We build robots for car body shops and sell them through dealers, who install and service them.
We need a large six-axis industrial robot arm, delivered with a C-type spot welding gun.

1. Rated load 165 kg at the tool flange, gun included. Reach 2,655 mm from the first axis to the wrist centre. Load moments of 900, 900 and 500 N m about the fourth, fifth and sixth axes.
2. Speeds of 110°/s on the first three axes, then 150, 150 and 220°/s.
3. It must work all round its foot with no blind sector. The wrist must bend 100° either way with the gun's lines on.
4. The gun: 5 kN weld force, 9 kA for 5% of the time, 150 mm between the caps, and 200 mm of reach in from a panel's edge.
5. If any of the first three axes overruns at full load and speed, the robot must stop itself, and nothing may come off.
6. Interfaces: eight M20 floor threads at ±265/±190 and ±190/±265 mm; tool flange ISO 9409-1-125-6-M10. Our cabinet supplies 400 V servo power, 24 V for brakes, RS-485 encoder lines and 500 V from a weld inverter. Cooling water is 4 l/min at 4 bar. Everything connects behind the foot.
7. It stands in weld spatter and dripping water. Axis positions must survive unplugging.
8. A dealer's fitter must be able to change the gun without re-teaching programs, and find every axis's zero again with hand tools.
9. At most 1,500 kg with the gun, for the dealers' lifting gear.
10. 3,000 a year, at a factory cost of €30,000 or less, gun included. Processes and suppliers are open.

## Design

**What the load asks of the shoulder and elbow**

A 900 N m moment from 165 kg puts the load's centre 0.56 m beyond the wrist. I estimate 79 kg for the wrist, 174 kg for the elbow and forearm, and 242 kg for the lower arm.

With the wrist at the elbow's height, J3 carries 165 × 9.81 × 1.86 = 3,000 N m from the load, 1,000 from the wrist and about 350 from the forearm: 4,350 N m. J2 adds the lower arm's lever. At full reach it sees about 9,800 N m.

The links are 312, 1,075, 225 and 1,280 mm. With J2 leaning 76°, reach is 312 + 1,075 sin 76° + √(1,280² + 225²) = 2,655 mm.

**Keeping J2 near J3's size**

Unaided, J2 would need twice J3's reducer. A counterweight giving 5,760 N m at 0.5 m would weigh 1,170 kg, which the lifting limit rules out. A gas cylinder is compact but needs recharging by dealers.

I use three nested steel springs in a can on the turret. They pull a rod pinned 230 mm behind J2. At full reach they pull 25.4 kN on a 0.227 m lever, which is 5,760 N m, and leave J2 about 4,050. J2 and J3 then take the same reducer, 4,900 N m and 193:1, and the same motor. Reaching forward, the worst place is a lean of about 30°, where the springs give only 2,290 N m and J2 carries about 4,900 before the tool flange and cables are counted. That is at or just over its rating. Leaning back 30° with the forearm thrown over to the rear, it carries about 5,250.

**Where the motors sit**

A pushrod could drive J3 from the turret, but it would lock before the 279° I want between the arms. J3's motor therefore sits on its own axis at the elbow.

Three wrist motors of 10.6 kg at the wrist would add 400 N m to J3 and sit in the spatter. They go above the elbow's axis and drive three concentric shafts through the forearm. The wrist stays 265 mm wide over its housings. The price is gearing: J5 takes one bevel pair, and J6 takes two mitre pairs with a spur pair between. Moving J4 or J5 turns the axes beyond, so the controller must correct for it.

**Torque and speed, axis by axis**

The large motor is rated at 4.5 kW and 30 N m, the small one at 2.5 kW and 10 N m. Both reach 4,000 rpm.

- J1: 4.8 × 35 = 168:1 allows 143°/s. The 7,800 N m peak brings roughly 2,900 kg m² to 110°/s in 0.7 s.
- J2 and J3: 193:1 allows 124°/s.
- J4: 133:1 allows 180°/s, rated 1,030 N m.
- J5: 135:1 allows 178°/s, rated 1,000 N m.
- J6: 90:1 allows 267°/s, rated 600 N m.

Each reducer's two angular contact bearings also carry the joint. Only J5 has a further one, on the far side of its fork.

**Stopping an overrun**

Two fixed 50 mm pegs at 280 mm radius would stop J1 after about 340° and leave a blind sector. Instead, a dog under the turret throws a pawl over in a pocket of the base, which allows 186° each way. The pawl is meant to bend and be replaced.

J2 and J3 strike rubber-sleeved steel posts. I estimate 330 and 150 kN. J2's post, 64 mm across and 110 deep, loads the mouth of its socket with 330,000/(64 × 110) × (4 + 6 × 24/110) = 250 MPa, which sets the depth of the bosses. Should the rubber be cut through, the blow lands on the post's head, farther out, and gives about 285 MPa. The iron, whose grade is still open, needs a yield above that, such as EN-GJS-500-7's 320.

**Castings, gears and sheet**

At 3,000 a year, sand casting suits the large hollow links. Base, turret, lower arm, elbow and wrist are ductile iron, with drafted walls and 3 mm of stock on machined faces. The lower arm's windows and core holes carry its core, and the windows also let the cables in and out. The forearm is aluminium A356, since its mass loads both J2 and J3. Only the wrist's small side cover is die-cast.

The gears are case-hardened 16MnCr5. Spur gears are hobbed. The bevels have straight milled teeth, which need no spiral generator but run louder. The connector box, flat covers and cable clamps are laser-cut sheet.

**A gun that loops round the panel**

The fixed arm is one bent copper bar, 65 mm across with a 15 mm water bore. Its crest lies 383 mm from the electrode line, so 6 kN × 383 mm / 26,900 mm³ gives 85 MPa, and about 120 on the inside of the bend, against a yield of 350. Fatigue at that bend is still to be worked out. An arm built up from pieces would add joints in the current path.

A bought 6 kN servo actuator moves the other electrode. The arm's holder stands on an insulating plate and bushes, and the ram and poles are insulated too, so weld current stays out of the robot's bearings. A laminated link of 670 mm² carries 9 kA for 5% of the time, which heats as a steady 2,000 A would, at 3 A/mm². The moving side needs a flexible water-cooled jumper.

Water runs in one circuit: transformer, fixed cap, moving cap, jumper, rectifier.

**Cables and hoses**

All lines enter a box behind the foot, where a partition separates water from electrics and its bay drains to the floor. A slack turn of 1.2 m in the base takes up J1's 370°. The trunk then rises through an 80 mm pipe on the J1 axis and passes through the hollow lower arm.

The gun's lines run outside the forearm in a spatter sleeve, through two bell-mouthed rings. A loop hanging at the elbow pays out what the wrist winds up. Routing them inside would need larger hollow reducers. Four D cells keep the encoder counts when the robot is unplugged.

**Building and servicing it**

Assembly goes upward: J1 reducer and centre gear, turret, J2, lower arm, elbow, wheels, forearm. The wrist is built and shimmed on the bench, then slid on with the two inner shafts. The balancer goes on late, and two jacking screws hold its springs while the rod is pinned.

The gun's back plate stays on the flange. The rest lifts off as a unit and returns on four dowels. Both links at each axis have a reamed 6 mm hole, and a two-pin gauge enters them only at zero, or on J4 and J6 also a full turn away.

**Check against the brief**

1. Reach: met, 2,655 mm. Load: not yet met. J3 has about 10% in hand, but J2 works up to about 7% over its rating near 30° of lean, and a full 165 kg on top of the gun would exceed it. J2 needs the next larger reducer, rated for 5,250 N m plus what the flange, cables and heavier motors add. Moments: to be tested. The drives are rated at 1,030, 1,000 and 600 N m, but the tilting load on the reducers' bearings is unproven; the tilting parts' own weight takes roughly 40 of J5's.
2. Speeds: not secured under full load. The ratios allow them, but lifting the full load at 110°/s asks J2's motor for up to 5,250 × 1.92/0.85 = 12 kW, and J3's for nearly 10, against 4.5 kW rated. Both need a stronger motor, chosen by the torque it can give at that speed for as long as a lift lasts. J4 and J5 ask about 900 × 2.62/0.85 = 2.8 kW of 2.5, so the small motor's short-time curve must be checked too.
3. All-round work: met, ±185°. Wrist bend: to be tested with the lines on. The joint turns 125°, and I expect the sleeve to rub on the forearm beyond 120°. Near full turns of J4 and J6 it bends tightly, so its life is to be tested.
4. Force: met in bursts, 6 kN at peak; the actuator's continuous rating is 3 kN. Opening: met, 165 mm. Panel reach: about 225 mm at a new fixed cap, but missed at 193 once that is dressed down by 6 mm; the arm's last leg must stand 2 mm farther behind the cap. Current: conductors sized for it, heating to be tested.
5. Overrun: to be tested. J1's pawl must take 2,900 × 1.92²/2 = 5,300 J, some 53 mm of bending at 100 kN; whether it still holds the dog then must be calculated first. J3's post is the weak spot: struck on its head, it would yield. It must be at least 50 mm across instead of 44, which gives 150,000 × 38.5/12,270 = 470 MPa against a yield of 650; its sleeve, boss and striking face must follow.
6. Threads and flange: met, eight 24 mm holes as placed and six M10 on 125 mm. Electrical supplies: voltages and signals fit, but whether the cabinet can feed J2's and J3's stronger motors is to be checked. Water flow through the single circuit: to be tested.
7. Positions: met by the cells with the cabinet unplugged, but not with an encoder's own plug off. For that, each encoder board needs a small backup cell. Sealing: to be tested. Spatter: the hoses on the gun itself are bare polyurethane, and its thermostat cable is bare too; they need sleeves.
8. Gun change and zeroing: provided for, accuracy to be tested. But a different gun's dowel holes match only its own back plate, so all guns and back plates must be reamed, and the caps set, on one master jig. The zeroing gauge isn't drawn yet.
9. Mass: met, 1,245 kg estimated, with 255 in hand for the larger drives.
10. Not costed: offers for the drives, gun units and castings must be added up against the €30,000 before release. Two motor sizes, one type of reducer for J2 and J3, sand castings and straight bevels serve the aim, though J2's larger reducer ends that sharing and the stronger motors may add a third size.

The balancer's springs reach an estimated 785 MPa at full reach, so their fatigue life also needs a test.

The model that follows has none of these changes yet. Next:

1. Choose the drives of J2 and J3 and fit the castings, cables and plugs to them, before release.
2. Work out the bending of J1's pawl and the blows on J2's and J3's stops with those drives, and redraw J3's, also before release.
3. Add the encoder cells, set the gun arm's last leg back and sleeve the gun's lines, also before release.
4. Draw the zeroing gauge and the guns' master jig.

design.py (build123d, millimetres) builds the pieces and their assembly, and ends with product, the parts list, where each made piece names the folder of its shop programs. Its other words: bodies: what moves as one, the first standing still; joins: how the copies of a body hold; joints: a tree, each at 0 in the pose drawn; flexible: thin and springy; stops: copies that meet at the end of a range; loops: pins that close a linkage; couples: gears, screws, belts and cables; followers: pushed along until they touch; springs: their two ends; order: each copy with the way it comes from, and how far; show: about six seconds of the product at work; stands: false if it is held, hung or bolted down; mounted: what a wall, door or bench holds; pushed: stays until it is moved on; yearly: how many are made in a year; spec: the ratings, loads, sizes and flows of such a product; drives: what moves each axis; tools: tool points with their payload; harnesses: wires and cables with their ends, holds and runs, cut to length; tolerances: datums, sizes and fits that matter, by piece. Part 1 of 6:

FILE: design.py
"""Six-axis industrial robot, 165 kg at 2655 mm, with a C-type spot welding gun.

Each link has its own frame: x forward, y to the robot's left, z up, with the lower arm upright and the forearm level.
"""
import functools
import math
from collections import namedtuple

from build123d import *


Bolts = namedtuple("Bolts", "plane points m length grip washer", defaults=[0])  # the face under the heads, places on it, thread, length, thickness clamped, the washer's share of that
Reducer = namedtuple("Reducer", "flange pilot carrier length case_bolts carrier_bolts bore cord")  # cord: middle of the O-ring in the carrier's face
Motor = namedtuple("Motor", "square plate length pilot pilot_length circle m shaft shaft_length key end_m web")
Bearing = namedtuple("Bearing", "code bore outer width")
Key = namedtuple("Key", "width height length in_shaft in_hub")  # DIN 6885 A
Bevel = namedtuple("Bevel", "teeth mate width nose back hub end bore key")  # nose, back and end (the far face of its shim) count from the cones' apex
Post = namedtuple("Post", "d root head buffer boss")  # a stop post, its depth in the casting, its head, its rubber sleeve and the cast boss round its root


def up(z, x=0, y=0):
    return Plane((x, y, z), (1, 0, 0), (0, 0, 1))


def down(z, x=0, y=0):
    return Plane((x, y, z), (1, 0, 0), (0, 0, -1))


def left(y, x=0, z=0):
    return Plane((x, y, z), (1, 0, 0), (0, 1, 0))


def right(y, x=0, z=0):
    return Plane((x, y, z), (1, 0, 0), (0, -1, 0))


def front(x, y=0, z=0):
    return Plane((x, y, z), (0, 1, 0), (1, 0, 0))


def rear(x, y=0, z=0):
    return Plane((x, y, z), (0, 1, 0), (-1, 0, 0))


def polar(radius, angle):
    return radius * math.cos(math.radians(angle)), radius * math.sin(math.radians(angle))


def ring(circle, count, start=0):
    return [polar(circle / 2, start + 360 * k / count) for k in range(count)]


def arcs(circle, each, step, start):
    """Three groups of screws, between the three crankshafts of a cycloidal reducer."""
    return [polar(circle / 2, start + 120 * group + step * (k - (each - 1) / 2)) for group in range(3) for k in range(each)]


def corners(width, height):
    return [(width / 2, height / 2), (-width / 2, height / 2), (-width / 2, -height / 2), (width / 2, -height / 2)]


def on(plane, bolts):
    """A unit's screws, where that unit stands on the plane."""
    return bolts._replace(plane=Plane(plane.location * bolts.plane.location))


def washered(bolts):
    """The same screws with a washer under each head."""
    thick = WASHERS[bolts.m][2]
    return bolts._replace(plane=bolts.plane.offset(thick), grip=bolts.grip + thick, washer=thick)


# ---------------------------------------------------------------- standards
PITCH = {3: 0.5, 4: 0.7, 5: 0.8, 6: 1, 8: 1.25, 10: 1.5, 12: 1.75, 16: 2, 20: 2.5, 30: 2}
CLEARANCE = {3: 3.4, 4: 4.5, 5: 5.5, 6: 6.6, 8: 9, 10: 11, 12: 13.5, 16: 17.5, 20: 24}
HEAD = {3: (5.5, 2.5), 4: (7, 3), 5: (8.5, 4), 6: (10, 5), 8: (13, 6), 10: (16, 8), 12: (18, 10), 16: (24, 14)}  # ISO 4762: head, socket
COUNTERBORE = {4: 8, 5: 10, 6: 11, 8: 15, 10: 18, 12: 20, 16: 26}
WASHERS = {5: (5.7, 9, 1), 10: (10.5, 20, 2), 12: (13, 24, 3)}  # bore, outside, thickness; the first seals, the others are hardened, under heads that bear on aluminium or insulation
KEY_3X22 = Key(3, 3, 22, 1.8, 1.4)  # shallow, for the thin nose of the J5 tube
KEY_5X12, KEY_5X20 = Key(5, 5, 12, 3, 2.3), Key(5, 5, 20, 3, 2.3)
KEY_6X14, KEY_6X20 = Key(6, 6, 14, 3.5, 2.8), Key(6, 6, 20, 3.5, 2.8)
KEY_8X20, KEY_10X25 = Key(8, 7, 20, 4, 3.3), Key(10, 8, 25, 5, 3.3)
STOCK = 3  # on cast faces that are machined
DRAFT, BLEND, WIDE_BLEND = 1.5, 4, 10
LEAD_IN = 0.8
PRESS, BUSH_PRESS = 0.012, 0.05  # interference of a bearing's inner ring, and the oversize of a wrapped bush or stop post; a pressed gear has the first on both shaft and bore
DOWEL_OVER, DOWEL_REAM = 0.01, 0.02  # a dowel is m6; its hole is reamed this much under size where it is pressed, and over where it slides
SLIP, WIDE_SLIP = 0.04, 0.12  # undersize of a pilot, and of a wide one in a milled seat
BEDDED = 0.025  # play of a bearing's outer ring, which slides into its seat with retaining compound
MASTER_HOLE = (6, 10)
PORT_M, PORT_PITCH, PORT_THREAD, PORT_PAD = 10, 1, 11, 20  # grease ports, M10x1
KEY_RELIEF = (9, 5)  # groove into which a blind keyway's tool runs out: over the bore, wide
EARTH_PAD = 22  # bare spot face under an earth lug

# ---------------------------------------------------------------- axes
J2_OUT, J2_HIGH, LOWER_ARM, ELBOW_OFFSET, FOREARM, WRIST = 312, 670, 1075, 225, 1280, 215
POSE = {"J1": 0, "J2": -23, "J3": -23, "J4": 58, "J5": 100, "J6": 15}
TRAVEL = {"J1": (-185, 185), "J2": (-60, 76), "J3": (-79, 200), "J4": (-360, 360), "J5": (-125, 125), "J6": (-360, 360)}
# J3 is counted between the two arms here; with J2's lean it covers the controller's -132 to +180 from the horizontal.
# J1 meets its swinging stop, and J2 and J3 their buffers, about a degree beyond these limits. The wrist is limited by the controller alone,
# which also holds the gun's interference zone against the lower arm. The gun clears the forearm and the J4 reducer over the whole of J5 and J6.

# ---------------------------------------------------------------- motors and encoders
LARGE = Motor(174, 18, 232, 114.3, 9, 200, 12, 32, 70, KEY_10X25, 10, 10)
SMALL = Motor(130, 14, 162, 110, 8, 145, 8, 24, 34, KEY_8X20, 8, 5)
MOTOR_BEARINGS = {LARGE: Bearing("6207", 35, 72, 17), SMALL: Bearing("6205", 25, 52, 15)}
SHIELD, BRAKE_ROOM, MOTOR_WALL = 30, 0.3, 12  # front end shield, the brake's share of the length
POWER_SOCKET_D, POWER_SOCKET_RISE, POWER_SOCKET_LENGTH, POWER_SOCKET_BACK = 28, 24, 44, 8  # angled M23
CAP_D, CAP_HIGH, CAP_WALL, CAP_FLANGE, CAP_RIM = 96, 46, 2.5, 120, 3
CAP_CORNER, CAP_EDGE, CAP_DRAFT = 16, 6, 2
CAP_BOLTS = Bolts(up(CAP_RIM), ring(114, 4, 22.5), 4, 10, CAP_RIM)
CAP_CORD = 101  # middle of the O-ring under the cap's rim
CAP_SOCKET, SOCKET_HOLE = (0, 22), 16.2  # M12 panel socket
BOARD_D, BOARD_HIGH, BOARD_THICK, BOARD_PLUG = 64, 7, 1.6, (0, -18)
BOARD_BOLTS = Bolts(up(BOARD_HIGH + BOARD_THICK), ring(52, 3, 90), 3, 8, BOARD_THICK)
MAGNET_D, MAGNET_THICK, MAGNET_HIGH = 6, 3, 1.5
MAGNET_HOLDER, HOLDER_STEM, ROTOR_SHORT = 10, (6, 7), 6  # brass, which keeps the magnet 7.5 off the steel of the shaft
CORD, CORD_GROOVE = 3, (2.4, 4)  # O-rings: cord, groove depth and width
THIN_CORD, THIN_GROOVE = 2, (1.55, 2.7)

# ---------------------------------------------------------------- reducers, z from the input end to the carrier's face
NOSE, PILOT_LENGTH, CASE_SHORT = 13, 14, 8  # input gear room, case pilot, carrier standing out of the case
INPUT_GAP = 28  # from the motor's face to a coaxial reducer
J2_REDUCER = J3_REDUCER = Reducer(325, 284, 240, 137, Bolts(up(98), ring(305, 16, 11.25), 12, 60, 38), Bolts(up(166), arcs(200, 7, 16, 0), 16, 55, 29), 54, 153)
J4_REDUCER = Reducer(222, 182, 160, 96, Bolts(up(72), ring(202, 12, 15), 10, 70, 45), Bolts(down(21), ring(116, 12), 10, 90, 75), 66, 142)  # bolted through its carrier
J5_REDUCER = Reducer(208, 170, 146, 80, Bolts(up(52), ring(190, 12, 15), 10, 40, 25), Bolts(up(94), arcs(116, 3, 24, 0), 10, 30, 14), 34, 0)  # sealed in its pilot bore
J6_REDUCER = Reducer(176, 146, 125, 64, Bolts(up(52), ring(161, 12, 15), 8, 30, 16), Bolts(up(73), ring(100, 12, 15), 8, 20, 9), 30, 78)

# ---------------------------------------------------------------- base
FOOT, FOOT_THICK, FOOT_CORNER = 610, 40, 50
ANCHORS = corners(530, 380) + corners(380, 530)  # M20
SOLE_RELIEF, SOLE_PAD, SOLE_PADS = 7, 150, corners(452, 452)
SOLE_COVER, SOLE_TABS, SOLE_SHEET = 484, (620, 250), 2  # the trunk's slack turn lies on it
SOLE_BOLTS = Bolts(down(SOLE_RELIEF - SOLE_SHEET), corners(570, 224) + corners(224, 570), 4, 10, SOLE_SHEET)
BASE_RIB = ((205, 345), (FOOT_THICK - 10, 162), 26)  # from and to along the diagonal, low and high, thick
BASE_TOP, BASE_HOLE = 175, 150
BASE_CONE = [(0, 30), (272, 30), (228, 140, 60), (226, BASE_TOP + 4, 6), (0, BASE_TOP + 4)]
BASE_ROOM = [(0, -10), (252, -10), (196, 138, 25), (BASE_HOLE / 2 + 2, 138, 12), (BASE_HOLE / 2, 190), (0, 190)]
TUNNEL_END, TUNNEL_WIDE, TUNNEL_HIGH, TUNNEL_WALL = -312, 250, 165, 30
BOX_WIDE, BOX_LOW, BOX_HIGH, BOX_END, BOX_SHEET, BOX_LIP = 490, 14, 204, -466, 2.5, 24
BOX_MIDDLE = (BOX_LOW + BOX_HIGH) / 2
BOX_WINDOW = (186, 112, 84)  # wide, high, height of its middle
BOX_BOLTS = Bolts(rear(TUNNEL_END - BOX_SHEET, 0, 88), corners(216, 100), 8, 20, BOX_SHEET)
EARTH_BOLT = BOX_BOLTS._replace(points=[(-108, v) for v in (30, -10, 10, -30)])  # for the motor supply's earth, the panel's, the weld supply's and the turret's
SIDE_NUTS = [side(sign * BOX_WIDE / 2, -377, z) for side, sign in ((right, -1), (left, 1)) for z in (79, 139)]  # two M12 for equipment in each side of the box
SIDE_NUT, SIDE_NUT_THREAD = (17, 21, 24), (12, 18)  # closed at its end: shank, body, length; size, depth
CLINCH = {4: (5.4, 7.9), 5: (6.4, 8.7)}  # self-clinching nuts: shank, body
PANEL = rear(BOX_END, 0, BOX_MIDDLE)
PANEL_BOLTS = Bolts(PANEL, corners(BOX_WIDE - 30, 160), 5, 8, BOX_SHEET)
PANEL_EARTH = Bolts(front(BOX_END + BOX_SHEET, -108, BOX_HIGH - 28), [(0, 0)], 5, 8, 0)
PANEL_SOCKETS = {"power": (0, 10), "signal": (-108, 10), "weld": (-54, 10)}
HOODS = {"power": 130, "signal": 83, "weld": 83}  # heavy-duty bulkhead housings, sizes 24 B and 10 B: between their screws
HOOD_SPAN, HOOD_FLANGE, HOOD_BODY, HOOD_CUTOUT, HOOD_HIGH = 32, 43, 40, 35, 29
HOOD_BOLTS = Bolts(PANEL.offset(4), [(x + u, y + v) for name, (x, y) in PANEL_SOCKETS.items() for u, v in corners(HOOD_SPAN, HOODS[name])], 4, 10, 4)
WATER_PORTS, BULKHEAD_HOLE = [(104, 0), (104, 45)], 16.5
PARTITION_Y, DRAIN = 40, (-390, 150, 10)  # the water is coupled in a bay of its own, which drains to the floor
PARTITION_BOLTS = Bolts(PANEL, [(PARTITION_Y + 15, y) for y in (-65, 65)], 5, 8, BOX_SHEET)
BOX_SEAL = (6, 3, 6)  # angle profile on the box's edges: width, crown (squeezed to the sheet's thickness), leg
BATTERY_AT, BATTERY_CASE = (-176, 0), (76, 140, 42)
BATTERY_BOLTS = Bolts(up(4), [(0, 78), (0, -78)], 4, 10, 4)

# ---------------------------------------------------------------- J1
J1_CASE, J1_CARRIER, J1_CASE_LOW, J1_LENGTH, J1_BORE, J1_NECK = 440, 330, 12, 115, 136, 100
J1_CARRIER_BOLTS = Bolts(up(96), arcs(250, 4, 20, 30), 16, 120, 96)
# Grease goes in over the centre gear, down through the reducer, and out by the carrier and a gallery in the base.
SUMP_OUT, SUMP_HIGH, SUMP_BORE, J1_OUTLET = 148, 52, 9, left(225, 0, 158)
TURRET_SEAT = BASE_TOP + J1_LENGTH
TURRET_BOLTS = Bolts(up(TURRET_SEAT + 50), [polar(202, a) for a in (*range(45, 166, 15), 195, 210, 225, 315, 330)], 12, 70, 50)
PIPE_D, PIPE_BORE, PIPE_LENGTH, PIPE_FLANGE, PIPE_RIM = 90, 80, 226, 136, 10
PIPE_BOLTS = Bolts(down(0), ring(122, 4, 45), 6, 20, PIPE_RIM)
PIPE_BUSH = (76, 14, 4)  # keeps the cables off the pipe's mouth: bore, depth, rim
J1_CORD, PIPE_CORD = 363, 108  # middle of the O-rings on the case and on the pipe's flange
J1_MODULE, J1_PINION, J1_WHEEL = 3, 20, 96
J1_MOTOR_OFF = J1_MODULE * (J1_PINION + J1_WHEEL) / 2
SLEEVE_FLANGE, SLEEVE_BORE, SLEEVE_TOP = 190, 96, 322
CENTRE_GEAR = (-3, 25)  # its teeth, from the sleeve's face
CENTRE_BOLTS = Bolts(up(16), ring(160, 6), 8, 30, 16)
CENTRE_BEARING, CENTRE_BEARING_AT = Bearing("61822", 110, 140, 16), 358
PIPE_SEAL, PIPE_SEAL_AT = (PIPE_D, 110, 12), 377
J1_MOTOR = down(440, 0, -J1_MOTOR_OFF)
# The turret's dog throws an upright pawl over in its pocket on the base, which lets J1 turn 186 degrees each way. In an overrun the pawl bends, at about 100 kN, and is replaced.
DOG_OUT, DOG_LENGTH, DOG_ROOT = 280, 70, 90
PAWL_POST = Post(50, 80, 58, 0, 84)  # the dog and its boss are as thick
PAWL_SEAT, PAWL_THICK, PAWL_LEAN = right(-256, 0, 86), 35, 24
PAWL_HUB, PAWL_TIP, PAWL_LENGTH, PAWL_WASHER = 42, 14, 216, (50.1, 66, 8)
STOP_BLOCK = (240, -302, -170)  # wide, y from, to
PAWL_BOSS_TOP = (88, 60)  # the post's boss runs up into the base's roof: its width there, and its height over the post

# ---------------------------------------------------------------- turret
DECK_LOW, DECK_TOP = 322, 358
DECK = [(300, 58, 30), (155, 355, 30), (-185, 355, 30), (0, 0, 268), (-160, -278, 25), (150, -278, 25), (300, -40, 30)]
DOME = [(0, TURRET_SEAT - 6), (230, TURRET_SEAT - 6, 3), (232, DECK_LOW + 10), (178, DECK_LOW + 10), (174, 384, 16), (84, 384, 6), (80, 398, 6), (0, 398)]
GEAR_ROOM = [(0, 270), (157, 270), (155, 364, 12), (88, 364, 3), (84, 356, 3), (67, 356), (67, 371), (43, 371), (43, 410), (0, 410)]
PEDESTAL_D, PEDESTAL_BORE, PEDESTAL_PLATE, PINION_FLOOR = 150, 104, (182, 26), 308
CHEEK = (-22, 22)
CUP_R, CUP_BACK, CUP_FACE, CUP_FLOOR, MOTOR_WELL = 188, -30, 88, 26, 130
PIVOT = (-305, 645)  # the balancer's trunnions
CHEEK_OUTLINE = [(-215, 340, 0), (305, 340, 0), (J2_OUT + 10, J2_HIGH, 160), (-170, 700, 40), (*PIVOT, 56)]
CHEEK_WINDOW = [(-70, 372, 10), (120, 372, 10), (120, 575, 60), (-70, 575, 60)]
CUP_FOOT = [(178, 340), (318, 340), (352, 540), (170, 580)]
CUP_FOOT_POCKET = [(206, 380, 14), (296, 380, 14), (310, 468, 14), (204, 494, 14)]
BRACKET = (345, 379)
BRACKET_OUTLINE = [(-196, 340, 0), (166, 340, 0), (125, 465, 30), (10, 555, -60), (*PIVOT, 56)]
PIVOT_BOSS, PIVOT_BOSSES = 96, ((-18, 30), (BRACKET[0], 390))  # their cast inner faces stand 5.5 and 8.5 off the can, which the pins' ends locate
STOP_LUGS, STOP_LUG_THICK = {1: 136.5, -1: -32.5}, 70  # the side of each lug's buttress, and its angle about J2
STOP_LUG = [(150, -22, 8), (250, -22, 8), (250, 8, 16), (120, 112, 8)]
FORK_FACE, FORK_HOLES = -300, [(x, 0) for x in (-167.5, -142.5, -117.5, 107.5, 132.5, 157.5)]  # M12 for a fork-lift bracket
FORK_HIGH = J2_HIGH - 324
CHEEK_PAD, CHEEK_PAD_HOLES = up(752, -165), [(-25, 0), (25, 0)]  # two M12 for equipment, on top of the cheek
J1_PORTS = [(-105, -75), (-105, 75)]  # inlet and vent
TURRET_EARTH = Bolts(up(DECK_TOP - 1), [(-62, 232), (-92, 224)], 8, 12, 0)
J2_INLET = (0, -112)

# ---------------------------------------------------------------- lower arm
ARM_PARTING, ARM_WALL, ARM_FACE, HUB_FACE = 186, 16, 300, 210
HUB_R, ELBOW_R = 182, 172
ARM_OUTLINE = [(0, 0, HUB_R), (472, 110, -300), (0, LOWER_ARM, ELBOW_R), (-514, 700, -450), (-264, 290, -200)]
ARM_OUTSIDE = [(-220, HUB_FACE), (135, HUB_FACE, 40), (225, ARM_FACE, 70), (960, ARM_FACE, 900), (1290, 244)]  # along the arm, to the left, bend radius
ARM_INSIDE = [(-220, 100), (270, 100, 900), (620, 146, 2500), (890, 172, 500), (1290, 172)]
ARM_EDGES = (20, 12)  # outer and inner
ARM_HOLLOW = (60, 985)
SKIRT_ROOM = [(0, 90), (167, 90), (165.5, 143, 3), (147, 143, 3), (146, 161, 3), (0, 161)]
DISH = [(0, 211), (138, 211, 25), (146, 320), (0, 320)]
CRANK = 230  # from J2 to the balancer's pin
CRANK_OUTLINE = [(-CRANK, 0, 50), (-158, -45, 14), (0, 0, -130), (-45, 160, 20), (-70, 215, 20)]
CRANK_ROOM = [(-150, 95, 22), (-55, 195, 24)]
HUB_METAL = [(0, 0), (184, 0), (184, 176, 16), (140, 176), (140, 400), (0, 400)]
CRANK_WIDE, CLEVIS = 116, 52
ARM_WINDOWS = [((22, 350), (60, 440)), ((60, 660), (58, 760))]
WINDOW_R, CORE_HOLE = 36, (72, 270, 27)
INNER_HOLES, INNER_HOLE_D = [right(108, 64, 304), right(160, 64, 760)], 60  # two more core holes, in the inner face
ARM_EARTH = Bolts(left(ARM_FACE - 1), [(20, -268), (5, -785)], 8, 12, 0)
ARM_TAPS = [(5, 235), (112, 785), (15, 475), (105, 475), (-15, 600), (60, 600)]  # M8 in the outer face, for the user's cable clips
J2_OUTLET = (0, 58)
J2_STOP, J3_STOP = polar(232, 60), (191, 169)
POST, ELBOW_POST = Post(64, 110, 68, 78, 96), Post(44, 78, 48, 54, 82)
POST_LENGTH, POST_HEAD, POST_FLOOR = 41, 5, 10
J2_POST, J3_POST = right(96, *J2_STOP), left(166, *J3_STOP)

# ---------------------------------------------------------------- balancer, z from its trunnions toward the rod's eye
BALANCER_Y = ARM_PARTING
CAN_D, CAN_BORE, CAN_REAR, CAN_MOUTH, CAN_COLLAR, CAN_FLATS = 280, 254, -210, 275, 222, 292
CAN_END, CAN_HOLE, CAN_PAD, CAN_PILOT = 30, 90, 150, 260
# Unpinned, the disc lies on the can's floor, 5.5 beyond its working stroke, with the rod's tip 3 short of the rear cover.
# Two M12 x 70 in the holes under that cover jack it off the floor, until the rod's pin goes in or out without load.
JACK_M, JACK_HOLES = 12, ring(118, 2)
TRUNNION_FACE, PIN_D, PIN_FLANGE, PIN_RIM, BUSH_D = 150.5, 40, 84, 8, 44
TRUNNION_BUSH, EYE_BUSH = 20, 40
PIN_BOLTS = Bolts(up(PIN_RIM), ring(64, 4, 45), 8, 20, PIN_RIM)
PLATE_THICK = 25
PLATE_BOLTS = Bolts(up(12), ring(284, 8, 22.5), 12, 35, 12)
SPRING_STEPS = ((198, 5), (152, 10), (114, 15))  # spigots that centre the three springs
SPRING_SEAT, SPRING_WELL, PLATE_PILOT, PLATE_HUB = 5, 248, 4, 19  # the outer spring's seat is let into the front plate
SPRING_FEET = [0, *(top for _, top in SPRING_STEPS[:-1])]
ROD_D, ROD_LENGTH, ROD_M, ROD_THREADS = 45, 472, 30, (32, 52)
GUIDE_D, GUIDE_LENGTH, GUIDE_FLANGE, GUIDE_RIM = 60, 110, 100, 8
GUIDE_NOSE, ROD_BUSH, ROD_WIPER = (66, 14), (50, 30), (ROD_D, 55, 7)  # the rod runs in two self-lubricating bushes behind a wiper
ROD_BUSHES_AT = (GUIDE_RIM - GUIDE_LENGTH, -25)
GUIDE_BOLTS = Bolts(up(GUIDE_RIM), ring(82, 4, 45), 6, 20, GUIDE_RIM)
EYE_R, EYE_WIDE, EYE_LENGTH, EYE_NECK = 40, 51, 65, 60
DISC_D, DISC_THICK, NUT_FLATS, NUT_THICK = 240, 10, 46, 24
# Together the springs pull 9.6 kN with the arm upright and 25.4 kN at full reach; their bars work from 300 MPa to 540 at a lean of 45 degrees, and to 785 at full reach.
# There they are still 53 or more from solid. They stand 6 apart, and the inner one is wound left-handed, so that their coils cannot catch.
SPRINGS = {"Outer spring": (22, 244, 6, 590), "Inner spring": (17, 188, 7.5, 565), "Core spring": (13, 142, 10, 550)}  # wire, outside, active coils, free length
LID_D, LID_THICK = 140, 3
LID_BOLTS = Bolts(up(LID_THICK), ring(118, 4, 45), 6, 12, LID_THICK)

# ---------------------------------------------------------------- elbow
J3_MOTOR_FACE, ELBOW_CUP_R = 11, 172
GEARBOX, GEARBOX_ROOM, WHEEL_ROOM, PINION_ROOM = (140, 238), (159, 215), 196, 80
MOTOR_PLATE, MOTOR_PLATE_OUTLINE = 20, [(144, 132, 16), (-144, 132, 16), (-144, -132, 16), (50, -132, 30), (144, -20, 30)]
GEARBOX_DRUM = [(0, 150), (117, 150), (110, 216, 8), (131, 216, 5), (131, GEARBOX[1] + STOCK), (0, GEARBOX[1] + STOCK)]
PINION_LOBE, PINION_ENDS, LOBE_WALL = (58, 48, 16), {"J4": 215, "J5": 197, "J6": 191}, 9  # radius at the root and the nose, its round; the floor of each pinion's room
WRIST_MODULE, WRIST_PINION, WRIST_WHEEL = 2, 32, 70
WRIST_MOTORS = {axis: polar(WRIST_MODULE * (WRIST_PINION + WRIST_WHEEL) / 2, angle) for axis, angle in (("J4", 40), ("J5", 140), ("J6", 220))}
WHEEL_AT, WHEEL_WIDE = {"J6": 160, "J5": 178, "J4": 197}, 14
ELBOW_WEB, ELBOW_WEB_OUTLINE = (24, 84), [(70, -135), (226, 4, 10), (226, 130), (150, 130), (150, 215), (120, 215, 20), (-20, 150)]  # holds the forearm sideways as J1 starts and stops
APRON, APRON_OUTLINE = 18, [(-84, -8, 16), (84, -8, 16), (104, 84, 40), (158, 110, 12), (158, 176, 12), (-104, 176)]  # the leg's front wall, under the drum
BRACKET_SHEET, BRACKET_SHAPE = 6, [(213, 167, 17), (154, 226, 17), (141, 160, 11), (139, 124, 12), (186, 116, -34)]  # carries the sleeve's clamp
BRACKET_BOLTS = Bolts(front(GEARBOX[1] + BRACKET_SHEET), [(143, 160), (139, 124)], 8, 20, BRACKET_SHEET)
ELBOW_PAD, ELBOW_PAD_HOLES = 361, [(x, y) for x in (155.5, 222.5) for y in (-45, 45)]
ELBOW_SIDE_PAD, ELBOW_SIDE_HOLES = right(-148, 0, ELBOW_OFFSET), [(x, z) for x, _ in ELBOW_PAD_HOLES[::2] for z in (-30, 30)]
PAD_M, PAD_DEPTH = 10, 15
J3_INLET = (0, -106)
ELBOW_EARTH = Bolts(front(GEARBOX[1]), [(-85, 108)], 8, 12, 0)
WHEEL_FLOOR = WHEEL_AT["J6"] - 2  # the gearbox's floor is milled behind the wheels
WHEEL_BEARINGS = {"J6": Bearing("61906-2RS", 30, 47, 9), "J5": Bearing("61909-2RS", 45, 68, 12), "J4": Bearing("61913-2RS", 65, 90, 13)}
REAR_BEARING_AT, ROOT_BEARING_AT = 148, 234
SHAFTS = {"J4": (50, 38, 220), "J5": (30, 20, 191), "J6": (17, 0, 151)}  # outside, bore, floor of the socket in its wheel
END_FLOAT = 1.5  # between a shaft's end and that floor

# ---------------------------------------------------------------- forearm
ROOT_D, ROOT_THICK, ROOT_PILOT, ROOT_SPIGOT = 256, 24, 170, 8
ROOT_BOLTS = washered(Bolts(front(GEARBOX[1] + ROOT_THICK), ring(228, 12, 15), 12, 40, ROOT_THICK))
ROOT_THREAD, ROOT_DRILL = 15, 18  # short, as one of these holes ends over the J4 pinion's room
J4_FACE = 1050
J4_AT = J4_FACE - J4_REDUCER.length
FOREARM_WAIST = (70, 80, 2.5)  # half width, half height, fullness
FOREARM_FLARES = ((255, 102, 130), (952, 104, 110))  # x and radius of each round end, length over which it flares
FOREARM_WALL, FOREARM_NECK = 13, 80
J4_SEAL, J4_WALL, J4_WALL_HOLE = (SHAFTS["J4"][0], 72, 8), (910, 927), 60  # they close the J4 reducer's grease room
J4_NOSE, J4_NOSE_CORD, TUBE_SEAL = (46, 10), 4.5, (SHAFTS["J5"][0], 47, 7)  # an O-ring on the J4 tube's nose and a lip seal on the J5 tube close it inward
J4_PORTS = down(-111, 958), up(111, 958)  # inlet and outlet
FOREARM_PADS, FOREARM_PAD_HIGH, FOREARM_PAD_SPAN = (422.5, 592.5, 762.5), 88, 45

# ---------------------------------------------------------------- wrist, from its centre
WRIST_ROOT = J4_FACE - FOREARM
NECK = [(0, WRIST_ROOT - 3), (90, WRIST_ROOT - 3, 2), (90, WRIST_ROOT + 27, 8), (68, WRIST_ROOT + 27, 10), (55, -125, 200), (54, -20), (0, -20)]
NECK_ROOM = [(0, WRIST_ROOT - 10), (35, WRIST_ROOT - 10), (35, -178), (48, -168, 6), (42, -125, 30), (36, -95), (36, -20), (0, -20)]
FOLD_GAP, SHROUD_END = 2.5, 122  # the neck is scalloped where the fork folds onto it; the J5 reducer lies in a shroud
NECK_BORE, BARREL_R, BARREL_BORE, BARREL_END = 72, 58, 98, 53
J5_AT, J5_DISC_R, J5_DISC_BACK = -45, 112, -38
J5_FACE = J5_AT - J5_REDUCER.length
WRIST_RIGHT, WRIST_LEFT = -150, 115
J6_FACE = 197
J6_AT = J6_FACE - J6_REDUCER.length
CASE_R, CASE_INNER, CASE_FLOOR, CASE_RIM, CASE_ROOM, CASE_CHAMFER = 69, 58, 87, 94, 56, 20
CROSS_BARREL = [(-35, 36, 24), (26, 36), (44, 46), (CASE_INNER + 6, 46)]  # round the second cross shaft: y, radius, round
MITRE_THROAT = 50  # cored from that barrel to the J6 reducer's room
SIDE_MODULE, SIDE_TEETH, SIDE_GEAR, SIDE_HUB = 2, 50, (90, 102), 32
SIDE_WASHER, SIDE_SEAT = (6.6, 22, 2), 96  # draws the side gear against its bearing
SIDE_BOLT = Bolts(up(SIDE_SEAT + SIDE_WASHER[2]), [(0, 0)], 6, 16, SIDE_WASHER[2] + 0.5)
CROSS_OFFSET = SIDE_MODULE * SIDE_TEETH
COVER_BOLTS = Bolts(left(WRIST_LEFT - 6), [(x, way * z) for x, z in ((-53, 53), (50, 61), (152, 53)) for way in (1, -1)], 5, 25, WRIST_LEFT - 6 - CASE_RIM)
COVER_WALL, COVER_BOSS, COVER_DRAFT, COVER_EDGE, COVER_STOCK = 4, 12, 6, 7, 1.2
COVER_SEAT, GASKET = CASE_RIM + 1, 1.2  # the gasket is squeezed to 1
BRIDGE, CHEEK_CHAMFER = (116, 158, 60), 12  # from, to, half height
BEVEL_MODULE, BEVEL_BACKLASH, BACKLASH = 2.5, 0.06, 0.08  # by which the teeth of each bevel and each spur gear are thinned
CROWN_LAND = 3
SHIM, SHIMS = 0.5, {17: 24, 25: 35, 30: 42}  # DIN 988, picked to set each bevel's mounting distance: bore, outside
MITRE = Bevel(20, 20, 11, 18.5, 33 - SHIM, 0, 33, 17, KEY_5X12)
MITRE_KEY = MITRE.back - 6.5
J5_PINION = Bevel(24, 36, 14, 36, 56, 46, 73, 30, KEY_3X22)
J5_BEVEL = Bevel(36, 24, 11, 28, 38, 42, -J5_AT - 1, 25, KEY_6X14)
CROSS_BEARING, QUILL_BEARING = Bearing("6003", 17, 35, 10), Bearing("6006-2RS", 30, 55, 13)
SIDE_BEARING, NEEDLE = Bearing("61816-2RS", 80, 100, 10), Bearing("HK1712", 17, 23, 12)
CARTRIDGE_D, CARTRIDGE_TOP, CARTRIDGE_CORD = 56, 72, 47
SIDE_SEAL = (SIDE_BEARING.bore, SIDE_BEARING.outer, 10)
PLUG_D, PLUG_DEPTH, PLUG_FLANGE, PLUG_RIM, PLUG_CORDS = 56, 11, 92, (15, J5_FACE - WRIST_RIGHT), (-6, 8)  # centres the fork on the J5 carrier, from that one's face
PLUG_BOLTS = Bolts(up(PLUG_RIM[0] + 4), ring(75, 4, 45), 5, 12, 4)
CARTRIDGE_BOLTS = Bolts(up(BARREL_END + 9), ring(67, 4, 45), 5, 16, 9)
SEALED_BOLTS = washered(CARTRIDGE_BOLTS)  # the first cartridge's, whose holes lead from the grease past its O-ring
QUILL_D, QUILL_SEAT, QUILL_FLANGE, QUILL_RIM = 76, 40, 98, 8
QUILL_SUNK = 0.5  # the quill is screwed to the wrist body, and stays clear of the J4 carrier
QUILL_BOLTS = Bolts(down(QUILL_RIM - 3), ring(87, 6, 15), 4, 10, 3)
NEEDLE_JOURNAL, NEEDLE_ROLLERS, NEEDLE_SEAL = NEEDLE.bore - 0.005, NEEDLE.bore + 0.025, (NEEDLE.bore, NEEDLE.outer, 3)  # h6 in F7; the seal lies behind the rear bearing
NEEDLE_SPAN = 60  # between the two needle bearings that carry the J6 bar's overhung mitre gear
J6_INLET, J6_OUTLET = down(-85, J6_AT + 15), up(8.5)  # under the tilting housing's nose, and in the middle of the tool flange
CIRCLIPS = {"J5": (29.2, 1.5, 1.6, 33.8), "J6": (16.2, 1.2, 1.3, 19.7)}  # snap rings WR 30 and 17: groove, thickness, groove width, outside; they bear no tooth thrust, and the first groove is 0.1 shallow
THRUST_RACE, THRUST_CAGE, THRUST_WASHER = (17.2, 29.8, 1.5), (17.1, 29.8, 2), (17.2, 22.9, 1.5)  # AXK 1730 before the J5 tube's nose and a washer inside it locate the J6 shaft
FLANGE_D, FLANGE_REGISTER, FLANGE_CIRCLE, FLANGE_DOWEL = 160, (80, 8), 125, 10  # ISO 9409-1-125-6-M10
FLANGE_PILOT = 5  # its depth on the J6 carrier

# ---------------------------------------------------------------- cable clamps
CLAMP_ROOMS, TRUNK_D = {"Trunk clamp": 56, "Cable clamp": 42}, 48  # the trunk lies in a rubber liner
CLAMP_SHEET, CLAMP_WIDE, CLAMP_SPAN, CLAMP_LENGTH = 2, 32, 80, 100
CLAMP_BOLTS = Bolts(up(CLAMP_SHEET), [(CLAMP_SPAN / 2, 0), (-CLAMP_SPAN / 2, 0)], 6, 16, CLAMP_SHEET)
CLAMPS = {"base": Plane((-240, -20, 120), (0, 1, 0), (0, 0, -1)),
          "turret": up(415, 15, 140),
          "shoulder": Plane((-58, ARM_FACE + 8, 178), (polar(1, -25)[0], 0, polar(1, -25)[1]), (0, 1, 0)),
          "arm": Plane((52, ARM_FACE + 8, 895), (polar(1, 12)[0], 0, polar(1, 12)[1]), (0, 1, 0)),
          "elbow": Plane((GEARBOX[1] + BRACKET_SHEET, 182, 198), (0, *polar(1, -45)), (1, 0, 0)),
          "motors": Plane((GEARBOX[1], -60, 50), (0, 0, 1), (1, 0, 0))}
# The base's clamp is closed on its bracket behind the robot; both then slide into the tunnel, and are screwed on from the rear.
HANGER_SHEET = 3
HANGER_BOLTS = Bolts(rear(TUNNEL_END - BOX_SHEET - HANGER_SHEET, CLAMPS["base"].origin.Y, 151), [(-30, 0), (30, 0)], 8, 20, BOX_SHEET + HANGER_SHEET)
HANGER_CLAMP = CLAMP_BOLTS._replace(length=12, grip=CLAMP_SHEET + HANGER_SHEET)
CLIP_BAND, CLIP_THICK, CLIP_REACH = 25, 2, 36  # P-clips
GUIDE_THROAT, GUIDE_FLARE, GUIDE_RING = 70, 26, (98, 44)  # the dress pack slides through two bell-mouthed rings: bore, its radius of flare, outside and length
GUIDE_RINGS = {"Rear guide": (FOREARM_PADS[0], (0, -82, 44)), "Wrist guide": (FOREARM_PADS[2], (-34, -22, 76))}  # its pad, and the ring's middle from there
RING_BOLTS = Bolts(up(12), [(0, way * FOREARM_PAD_SPAN / 2) for way in (1, -1)], PAD_M, 25, 12)
CLIP_BOLT = Bolts(up(2 * CLIP_THICK), [(0, 0)], PAD_M, 16, 2 * CLIP_THICK)
BRANCH_D, BRANCH_BOSS, BRANCH_SEATS = 25, 26, [up(428, 84, 140), right(-150, 170, 150)]  # clips of the motors' branches, on turret and elbow

# ---------------------------------------------------------------- welding gun: x from its back plate, y toward its throat
# The adapter holds the gun clear of the forearm at every angle of J5 and J6.
ADAPTER, ADAPTER_D, ADAPTER_BORE = 60, 146, 60
GUN_BACK, GUN_WIDE, GUN_CHEEK = 22, 170, 8
CHEEK_SHAPE = [(0, 64, 12), (0, -76, 12), (60, -76, 90), (165, -130, 40), (200, -130, 16), (200, 50, 16), (38, 50, 25), (22, 64, 16)]
CHEEK_OPENING = [(62, 2, 16), (62, -38, 16), (146, -80, 16), (146, 2, 16)]
GUN_LOW, GUN_TOP, GUN_FRONT = -160, 70, (175, 200)
# New caps meet after OPENING. From there the ram goes on under force control: 4 mm as the arm springs at 6 kN, 12 as both caps are dressed down, 9 to spare.
ELECTRODE_Y, OPENING, OVERTRAVEL = -105, 165, 25
GUN_BOLTS = washered(Bolts(front(13), ring(FLANGE_CIRCLE, 6), 10, 30 + ADAPTER, 13 + ADAPTER))
BACK_HOLES, FRONT_HOLES = [(GUN_BACK / 2, y) for y in (-64, -12, 52)], [(sum(GUN_FRONT) / 2, y) for y in (-105, -45, 0, 30)]
TRANSFORMER_HOLES = [(60, 36), (150, 36)]
CHEEK_HOLES = BACK_HOLES + FRONT_HOLES + TRANSFORMER_HOLES
# The back plate stays on the flange. The gun goes on and off it as a unit, and two dowels a side bring it back to its place.
GUN_DOWEL, BACK_DOWELS, FRONT_DOWELS = (8, 20), [(GUN_BACK / 2, y) for y in (-45, 33)], [(sum(GUN_FRONT) / 2, y) for y in (-85, 15)]
# The dress pack ends on the back plate, in a ball sleeve with a trumpet. It comes in on a tangent, so J6 winds it round the adapter as on a drum.
PACK_D, BALL_D, BALL_RING, TRUMPET_FLARE = 31, 48, (56, 16), 36
BALL_SEAT, BALL_BEHIND, BALL_TILT = Plane((GUN_BACK / 2, FLANGE_D / 2, 43), (1, 0, 0), (0, 1, 0)), 15, 12
BALL_MIDDLE = (-BALL_BEHIND, 0, BALL_RING[0] / 2)
BALL_BOLTS = Bolts(up(6), [(0, 26), (0, 60)], 8, 20, 6)
GUN_CLIPS = {"Hose clip": (Plane((70, 122, -98), (0, 1, 0), (0, 0, -1)), 21), "Servo clip": (Plane((GUN_BACK / 2, -FLANGE_D / 2, -18), (-1, 0, 0), (0, -1, 0)), 16)}  # seat and bore
GUN_CLIP_BAND, GUN_CLIP_REACH, GUN_CLIP_BOLT = 15, 24, CLIP_BOLT._replace(m=6)
TRANSFORMER, TRANSFORMER_CROWN = (26, 197, 22, 160), 45  # x from, to, y from, to; the round of its shoulders
TRANSFORMER_RIBS = [96, 116, 136, 156]  # grooves between the ribs of its case
TERMINAL_BOX, TERMINAL_LID, TERMINAL_LEAN, TERMINAL_CORNER = (128, 184, 88), 8, 22, 18  # high, wide, deep
TERMINAL_NECK = (126, 80, 120)  # its middle, long, wide
TERMINAL_MOUTH = Plane((149, 224, 0), polar(1, 90 + TERMINAL_LEAN), polar(1, TERMINAL_LEAN))
TERMINAL_BOLTS = Bolts(TERMINAL_MOUTH.offset(4), corners(TERMINAL_BOX[0] - 24, TERMINAL_BOX[1] - 24), 4, 10, 4)
TERMINAL_ROOM, TERMINAL_BLOCK = (112, 168, 72), (28, 48, 24)  # high, wide, deep; deep, wide, high
GLAND_SEAT, GLAND_M, GLAND_BORE, GLAND_HIGH = Plane(TERMINAL_MOUTH.from_local_coords((-10, -TERMINAL_BOX[1] / 2, -38)), TERMINAL_MOUTH.z_dir, (0, 0, -1)), 32, 21, 30
THERMOSTAT_SEAT = GLAND_SEAT.shift_origin(TERMINAL_MOUTH.from_local_coords((24, -TERMINAL_BOX[1] / 2, -22)))  # socket of the transformer's thermal switch
ACTUATOR, ACTUATOR_REAR, ACTUATOR_NOSE, ACTUATOR_END, RAM_D, RAM_REAR, RAM_END = 100, 24, 70, 260, 36, 28, 266
ACTUATOR_BOLTS = Bolts(front(GUN_FRONT[1], ELECTRODE_Y), corners(78, 78), 8, 40, GUN_FRONT[1] - GUN_FRONT[0])
# The arm's holder stands on the front plate alone. A plate and four bushes insulate it, as the ram and the poles are insulated, so no weld current reaches the robot.
INSULATOR, HOLDER_FOOT, SLEEVE = 4, 40, (13, 21, 3)  # the bushes: outside, collar, its height
ARM_ROOT = GUN_FRONT[1] + INSULATOR
HOLDER = (90, -56, 66, 124)  # long, y from, to, wide
HOLDER_SEAT = front(ARM_ROOT + HOLDER_FOOT)
HOLDER_BOLTS = washered(Bolts(HOLDER_SEAT.offset(SLEEVE[2]), [(y, z) for y in (-20, 45) for z in (46, -46)], 10, 70, INSULATOR + HOLDER_FOOT + SLEEVE[2]))
HOLDER_CLAMP = Bolts(up(HOLDER[3] / 2 - 14), [(ARM_ROOT + 25, -44), (ARM_ROOT + 68, -44)], 10, 70, HOLDER[3] / 2 - 13)
LINK, LINK_Z = (56, 12), 10  # laminated, from the fixed pole to the holder: wide, thick
LINK_BOLTS = [Bolts(front(GUN_FRONT[1] + LINK[1], 102, LINK_Z), [(0, 13), (0, -13)], 10, 25, LINK[1]), Bolts(left(HOLDER[2] + LINK[1], 275, LINK_Z), [(0, 13), (0, -13)], 10, 25, LINK[1])]
GUN_ARM_D, GUN_ARM_BORE, GUN_ARM_BEND = 65, 15, 85  # 85 MPa at the crest under 6 kN
GUN_ARM = [(97, 90), (108, -103), (98, -67), (150, 0)]  # straight, then the bend after it
TIP_D, TIP_LENGTH = 44, 162
# The tip is shrunk into the arm at 130 C. The fit presses with 35 MPa, of which the weld's 6 kN take 15 at its edges.
TIP_ROOT, TIP_SPIGOT, TIP_PRESS, TIP_PIN = 48, 80, 0.07, (6, 16)
TIP_NOSE, TIP_END, TIP_CORD, TIP_LEAD = 38, -96, -91, 1.5  # the O-ring, on this thinner nose, passes the fit and the pin's hole untouched
TIP_BORE, TIP_GALLERIES = (26, 100), (6, -4.5)  # its diameter and floor; flow and return, off the axis
LINER_FITTING, LINER_M, LINER_GRIP = (13, 20), 8, 16  # push-in fitting in that floor
ELECTRODE_D, CAP_LENGTH, CAP_CONE, TAPER = 16, 20, (12, 9.5), 1 / 10  # ISO 5821 cap
SHANK_LENGTH, SHANK_NOSE, SHANK_CONE, SHANK_BORE = 45, 8, (15.5, 12), 8  # ISO 5183 adaptor with a short ISO 1089 taper
MOVING_HOLDER = (56, 88, 30)  # head, its length, neck
MOVING_FLOW, MOVING_BORE, MOVING_RETURN = 40, 56, 62  # its ports and the floor between them, from the ram
# Water, 4 l/min in one circuit: transformer, up the arm's liner to the fixed cap and back round it, moving cap, jumper, rectifier.
WATER_WAY, RETURN_BORE, COOLING_TUBE, LINER, TUBE_PRESS = 6, 12, (4, 5), (6, 8), 0.08  # the tubes: bore, outside
HEADER_D, HEADER_LENGTH, HEADER_M, HEADER_THREAD = 36, 106, 20, 18
HEADER_FLOW, HEADER_BORE, HEADER_RETURN = -84, -65, -58
HEADER_WEB, HEADER_HOLE, HEADER_PLUG, LINER_INSERT = -77, 8.2, 16, (6.6, 10)  # an insert swells the liner's end in the header's web
MANIFOLD = (60, 107, 48, 104, 30)  # x, y, wide, long, thick
PORT_CORD = 14  # middle of the O-rings under the manifold and the jumper's lugs
MANIFOLD_PORTS, MANIFOLD_BOLTS = [(0, 0), (0, 24), (0, -24)], Bolts(up(23), [(0, -42), (0, 42)], 6, 35, 23)  # flow, return, onward to the electrodes


# ================================================================ outlines and bodies
def belt(circles):
    """The outline that runs anticlockwise round circles (x, y, radius); a negative radius is a hollow."""
    normals = [math.atan2(b[1] - a[1], b[0] - a[0]) - math.acos((a[2] - b[2]) / math.dist(a[:2], b[:2])) for a, b in zip(circles, circles[1:] + circles[:1])]
    at = lambda c, angle: (c[0] + c[2] * math.cos(angle), c[1] + c[2] * math.sin(angle))
    edges = []
    for k, circle in enumerate(circles):
        come, go = normals[k - 1], normals[k]
        if circle[2]:
            turn = (go - come) % math.tau - (math.tau if circle[2] < 0 else 0)
            edges.append(Edge.make_three_point_arc(at(circle, come), at(circle, come + turn / 2), at(circle, go)))
        edges.append(Edge.make_line(at(circle, go), at(circles[(k + 1) % len(circles)], go)))
    return Face(Wire(edges))


def outline(points):
    """A polygon; a third number rounds that corner."""
    if sum(a[0] * b[1] - a[1] * b[0] for a, b in zip(points, points[1:] + points[:1])) < 0:
        points = points[::-1]
    circles = []
    for k, point in enumerate(points):
        here, radius = Vector(point[:2]), point[2] if len(point) > 2 else 0
        come, go = (here - Vector(points[k - 1][:2])).normalized(), (Vector(points[(k + 1) % len(points)][:2]) - here).normalized()
        if radius:
            here += (go - come).normalized() * radius / math.cos(math.radians(come.get_angle(go)) / 2)
        circles.append((here.X, here.Y, math.copysign(radius, come.cross(go).Z)))
    return belt(circles)


def oblong(width, height, radius=0, x=0, y=0):
    return outline([(x + u, y + v, radius) for u, v in corners(width, height)])


def octagon(flats, radius=0):
    return outline([(*p, radius) for p in ring(flats / math.cos(math.pi / 8), 8, 22.5)])


def hexagon(flats):
    return outline(ring(flats / math.cos(math.pi / 6), 6))

def disc(diameter, x=0, y=0):
    return Face(Wire.make_circle(diameter / 2, up(0, x, y)))


def inset(circles, wall):
    return [(x, y, r - wall) for x, y, r in circles]


def slab(plane, sketch, height, draft=0, edge=0, both=False, mode=Mode.ADD):
    """A sketch raised from the plane (or sunk, if height is negative), with draft, and with its far edge or both edges rounded."""
    with BuildPart(mode=Mode.PRIVATE) as block:
        extrude(sketch, abs(height), dir=(0, 0, 1), taper=draft)
        if edge:
            ends = block.faces().filter_by(Plane.XY).sort_by(Axis.Z)
            fillet(ends[-1].edges() + (ends[0].edges() if both else []), edge)
    add(plane.location * (block.part if height > 0 else block.part.mirror(Plane.XY)), mode=mode)


def spun(plane, profile, mode=Mode.ADD):
    """A profile (radius, height) revolved about the plane's normal."""
    revolve(plane.location * (Plane.XZ * outline(profile)), Axis(plane.origin, plane.z_dir), mode=mode)


def boss(plane, diameter, low, high, edge=0, mode=Mode.ADD):
    spun(plane, [(0, low), (diameter / 2, low), (diameter / 2, high, edge), (0, high)], mode)


def tube(plane, bore, diameter, low, high, mode=Mode.ADD):
    spun(plane, [(bore / 2, low), (diameter / 2, low), (diameter / 2, high), (bore / 2, high)], mode)


def gusset(plane, span, rise, thick):
    """A drafted rib along the plane's x, with a round back that slopes from its high inner end to its low outer one."""
    (inner, outer), (low, high) = span, rise
    ends = ((low, outer, thick / 2), (high, inner + thick, thick / 2 - (high - low) * math.tan(math.radians(DRAFT))))
    loft([plane.offset(z) * belt([(inner, 0, radius), (far - radius, 0, radius)]) for z, far, radius in ends], ruled=True)


def blend(builder, radius):
    """Rounds the corner in which the last body meets the rest."""
    fillet(builder.edges(Select.NEW), radius)


def oval(x, half_width, half_height, fullness):
    power = lambda v: math.copysign(abs(v) ** (2 / fullness), v)
    return Face(Wire([Edge.make_spline([Vector(x, half_width * power(c), half_height * power(s)) for c, s in ring(2, 16, 270)], periodic=True, parameters=list(range(17)))]))


# ================================================================ machined features; each is noted for the programs
FEATURES = []


def note(kind, label, **sizes):
    FEATURES.append(dict(kind=kind, label=label, **sizes))


def holes(plane, points, profile):
    tool = Solid.revolve(Plane.XZ * outline([(0, profile[0][1]), *profile, (0, profile[-1][1])]), 360, Axis.Z)
    add([plane.location * Pos(*point) * tool for point in points], mode=Mode.SUBTRACT)


def faced(label, plane, diameter, inner=0, stock=STOCK + 2):
    note("face", label, plane=plane, d=diameter, inner=inner, stock=stock)
    holes(plane, [(0, 0)], [(diameter / 2, 0), (diameter / 2, stock)])


def skimmed(label, plane, width, height, stock=STOCK + 2, open=False):
    """A milled flat; an open one has nothing standing round it."""
    note("skim", label, plane=plane, w=width, h=height, stock=stock, open=open)
    slab(plane, oblong(width, height, 10), stock, mode=Mode.SUBTRACT)


def bored(label, plane, diameter, depth, rough=0, above=0, lead=LEAD_IN):
    """A seat with a flat floor, opened from a rough hole."""
    note("bore", label, plane=plane, d=diameter, depth=depth, rough=rough, above=above, lead=lead)
    mouth = [(diameter / 2, -lead), (diameter / 2 + lead, 0)] if lead else [(diameter / 2, above)]
    holes(plane, [(0, 0)], [(diameter / 2, -depth), *mouth])


def drilled(label, plane, points, diameter, depth, above=0, ream=False):
    note("drill", label, plane=plane, points=points, d=diameter, depth=depth, above=above, ream=ream)
    holes(plane, points, [(diameter / 2, -depth), (diameter / 2, above)])


def sunk(label, plane, points, diameter, above):
    """Counterbores or spot faces whose floor is the plane."""
    note("sink", label, plane=plane, points=points, d=diameter, above=above)
    holes(plane, points, [(diameter / 2, 0), (diameter / 2, above)])


def tapped(label, plane, points, m, depth, pitch=None, drill=None):
    pitch = pitch or PITCH[m]
    drill = drill or depth + 2 * pitch
    note("tap", label, plane=plane, points=points, m=m, pitch=pitch, depth=depth, drill=drill)
    holes(plane, points, [((m - pitch) / 2, -drill), ((m - pitch) / 2, -depth), (m / 2, -depth), (m / 2, 0)])


def cleared(label, bolts, sink=0, beyond=1):
    seat = bolts.plane.offset(-bolts.washer)
    if sink:
        sunk(label, seat, bolts.points, WASHERS[bolts.m][1] + 2 if bolts.washer else COUNTERBORE[bolts.m], sink)
    drilled(label, seat, bolts.points, CLEARANCE[bolts.m], bolts.grip - bolts.washer + beyond)


def threaded_for(label, bolts, through=0):
    depth = through + 2 * PITCH[bolts.m] if through else bolts.length - bolts.grip + max(2, math.ceil(1.5 * PITCH[bolts.m]))
    tapped(label, bolts.plane.offset(-bolts.grip), bolts.points, bolts.m, depth)


def pipe_port(label, plane, points, depth, stock=STOCK):
    if stock:
        sunk(label, plane, points, PORT_PAD, stock)
    tapped(label, plane, points, PORT_M, PORT_THREAD, PORT_PITCH, depth)


def earth_seats(bolts):
    sunk("earth lugs", bolts.plane, bolts.points, EARTH_PAD, 2)
    threaded_for("earth screws", bolts)


def mastering(*planes):
    for plane in planes:
        drilled("mastering", plane, [(0, 0)], *MASTER_HOLE, ream=True)


def turned(profile, edge=0.5, drill=0):
    """A piece turned about z; its square outside corners are chamfered, but for those of a hole that is left as drilled."""
    points = []
    for k, point in enumerate(profile):
        here = Vector(point[:2])
        come, go = here - Vector(profile[k - 1][:2]), Vector(profile[(k + 1) % len(profile)][:2]) - here
        size = point[2] if len(point) > 2 else edge
        if here.X > drill / 2 and size and come.cross(go).Z > 0 and abs(come.dot(go)) < 1e-9 and min(come.length, go.length) > 1.5 * size:
            points += [tuple(here - come.normalized() * size)[:2], tuple(here + go.normalized() * size)[:2]]
        else:
            points.append(point[:2])
    note("turn", "profile", profile=points, drill=drill)
    spun(Plane.XY, points)


def steps(start, *lands):
    """Points of a stepped profile from z = start: each land is (diameter, the z at which it ends)."""
    ends = [start, *(z for _, z in lands)]
    return [(d / 2, z) for (d, _), a, b in zip(lands, ends, ends[1:]) for z in (a, b)]


def grooved(label, diameter, outside, low, high):
    note("groove", label, d=diameter, outside=outside, low=low, high=high)
    tube(Plane.XY, diameter, outside + 1, low, high, Mode.SUBTRACT)


def ring_groove(pilot, middle, groove=CORD_GROOVE):
    grooved("O-ring groove", pilot - 2 * groove[0], pilot, middle - groove[1] / 2, middle + groove[1] / 2)


def screw_thread(m, tip, shoulder):
    """An outside thread, with its relief at the shoulder."""
    relief = shoulder + math.copysign(2 * PITCH[m], tip - shoulder)
    note("thread", f"M{m}x{PITCH[m]}", m=m, pitch=PITCH[m], tip=tip, end=relief)
    grooved("thread relief", m - 1.5 * PITCH[m], m, *sorted((relief, shoulder)))


def key_shape(key):
    reach = (key.length - key.width) / 2
    return belt([(0, -reach, key.width / 2), (0, reach, key.width / 2)])


def keyseat(key, shaft, middle):
    note("keyseat", f"keyseat {key.width} x {key.length}", plane=front(shaft / 2, 0, middle), w=key.width, length=key.length, depth=key.in_shaft)
    slab(front(shaft / 2 - key.in_shaft, 0, middle), key_shape(key), key.height, mode=Mode.SUBTRACT)


def keyway(key, bore, low, high):
    reach = bore / 2 + key.in_hub
    note("keyway", "keyway", w=key.width, to=reach, low=low, high=high)
    slab(up(low), oblong(reach, key.width, x=reach / 2), high - low, mode=Mode.SUBTRACT)


def blind_keyway(key, bore, mouth, floor):
    over, wide = KEY_RELIEF
    note("relief", "keyway relief", d=bore + over, bore=bore, low=floor - wide, high=floor)
    boss(Plane.XY, bore + over, floor - wide, floor, mode=Mode.SUBTRACT)
    keyway(key, bore, mouth, floor - wide + 1)


def gap_flank(module, teeth, backlash, pressure=20, steps=2):
    """Points (radius, angle from the gap's middle) up one flank of an involute gap, from the root to just over the tip."""
    pitch, pressure = module * teeth / 2, math.radians(pressure)
    base, root, over = pitch * math.cos(pressure), pitch - 1.25 * module, pitch + 1.15 * module
    involute = lambda r: math.tan(a := math.acos(min(base / r, 1))) - a
    half = lambda r: math.degrees((math.pi * module + 2 * backlash) / (4 * pitch) - involute(pitch) + involute(r))
    foot = max(base, root)
    return [(r, half(r)) for r in ([root] if root < base else []) + [foot + (over - foot) * k / steps for k in range(steps + 1)]]


def gap_shape(module, teeth, backlash):
    flank = gap_flank(module, teeth, backlash)
    sides = [[polar(r, way * a) for r, a in flank] for way in (1, -1)]
    edges = [Edge.make_line(sides[0][k], sides[1][k]) for k in (0, -1)] + [Edge.make_three_point_arc(*side[-3:]) for side in sides]
    return Face(Wire(edges + [Edge.make_line(*side[:2]) for side in sides if len(side) > 3]))


def hobbed(module, teeth, low, high):
    note("hob", "teeth", module=module, teeth=teeth, low=low, high=high)
    gap = Solid.extrude(up(low) * gap_shape(module, teeth, BACKLASH), (0, 0, high - low))
    add([Rot(0, 0, (k + 0.5) * 360 / teeth) * gap for k in range(teeth)], mode=Mode.SUBTRACT)


def tip_circle(module, teeth):
    return module * (teeth + 2)


def folded(plane, line, thickness, width):
    """Sheet bent square at the corners of a line; the metal lies to the line's left, and is as wide on both sides of the plane."""
    note("fold", "bends", plane=plane, line=line, t=thickness, w=width)
    ways = [(Vector(b) - Vector(a)).normalized() for a, b in zip(line, line[1:])]
    lefts = [Vector(-way.Y, way.X) * thickness for way in ways]
    near, far = [line[0]], [tuple(Vector(line[0]) + lefts[0])[:2]]
    for k, point in enumerate(line[1:-1]):
        outer = ways[k].cross(ways[k + 1]).Z > 0
        near.append((*point, thickness * (2 if outer else 1)))
        far.append((*tuple(Vector(point) + lefts[k] + lefts[k + 1])[:2], thickness * (1 if outer else 2)))
    slab(plane.offset(-width / 2), outline(near + [line[-1], tuple(Vector(line[-1]) + lefts[-1])[:2]] + far[::-1]), width)


def case_seat(reducer):
    """Height of the face by which a reducer's case is bolted."""
    return reducer.case_bolts.plane.origin.Z - reducer.case_bolts.grip


def reducer_seat(label, plane, reducer, diameter):
    """Face, pilot and tapped holes for a reducer whose input end lies on the plane."""
    face = plane.offset(case_seat(reducer))
    faced(f"{label} face", face, diameter, reducer.pilot - 12)
    bored(f"{label} pilot", face, reducer.pilot, PILOT_LENGTH + 1, reducer.pilot - 2 * STOCK - 2)
    threaded_for(f"{label} case", on(plane, reducer.case_bolts))


def motor_bolts(motor):
    return Bolts(down(-motor.plate), ring(motor.circle, 4, 45), motor.m, {12: 30, 8: 25}[motor.m], motor.plate)


def motor_seat(label, plane, motor, wall):
    """Pilot and tapped holes for a motor whose shaft points along the plane's normal."""
    bored(f"{label} pilot", Plane(plane.origin, plane.x_dir, -plane.z_dir), motor.pilot, wall, motor.pilot - 12)
    threaded_for(label, on(plane, motor_bolts(motor)))


def clamp_pad(name, depth):
    slab(CLAMPS[name].offset(-depth), oblong(CLAMP_LENGTH + 6, CLAMP_WIDE + 6, 12), depth + STOCK, DRAFT)


def clamp_seat(name):
    skimmed(f"{name} clamp pad", CLAMPS[name], CLAMP_LENGTH + 10, CLAMP_WIDE + 10)
    threaded_for(f"{name} clamp", on(CLAMPS[name], CLAMP_BOLTS))


def clip_seat(plane):
    faced("clip boss", plane, BRANCH_BOSS + 2)
    threaded_for("clip", on(plane, CLIP_BOLT))


# ================================================================ base
def pawl_flank(z):
    """How far the flank of the leaning pawl lies from the middle, at this height."""
    slope = math.radians(PAWL_LEAN) - math.asin((PAWL_HUB - PAWL_TIP) / PAWL_LENGTH)
    return (z - PAWL_SEAT.origin.Z) * math.tan(slope) + PAWL_HUB / math.cos(slope)
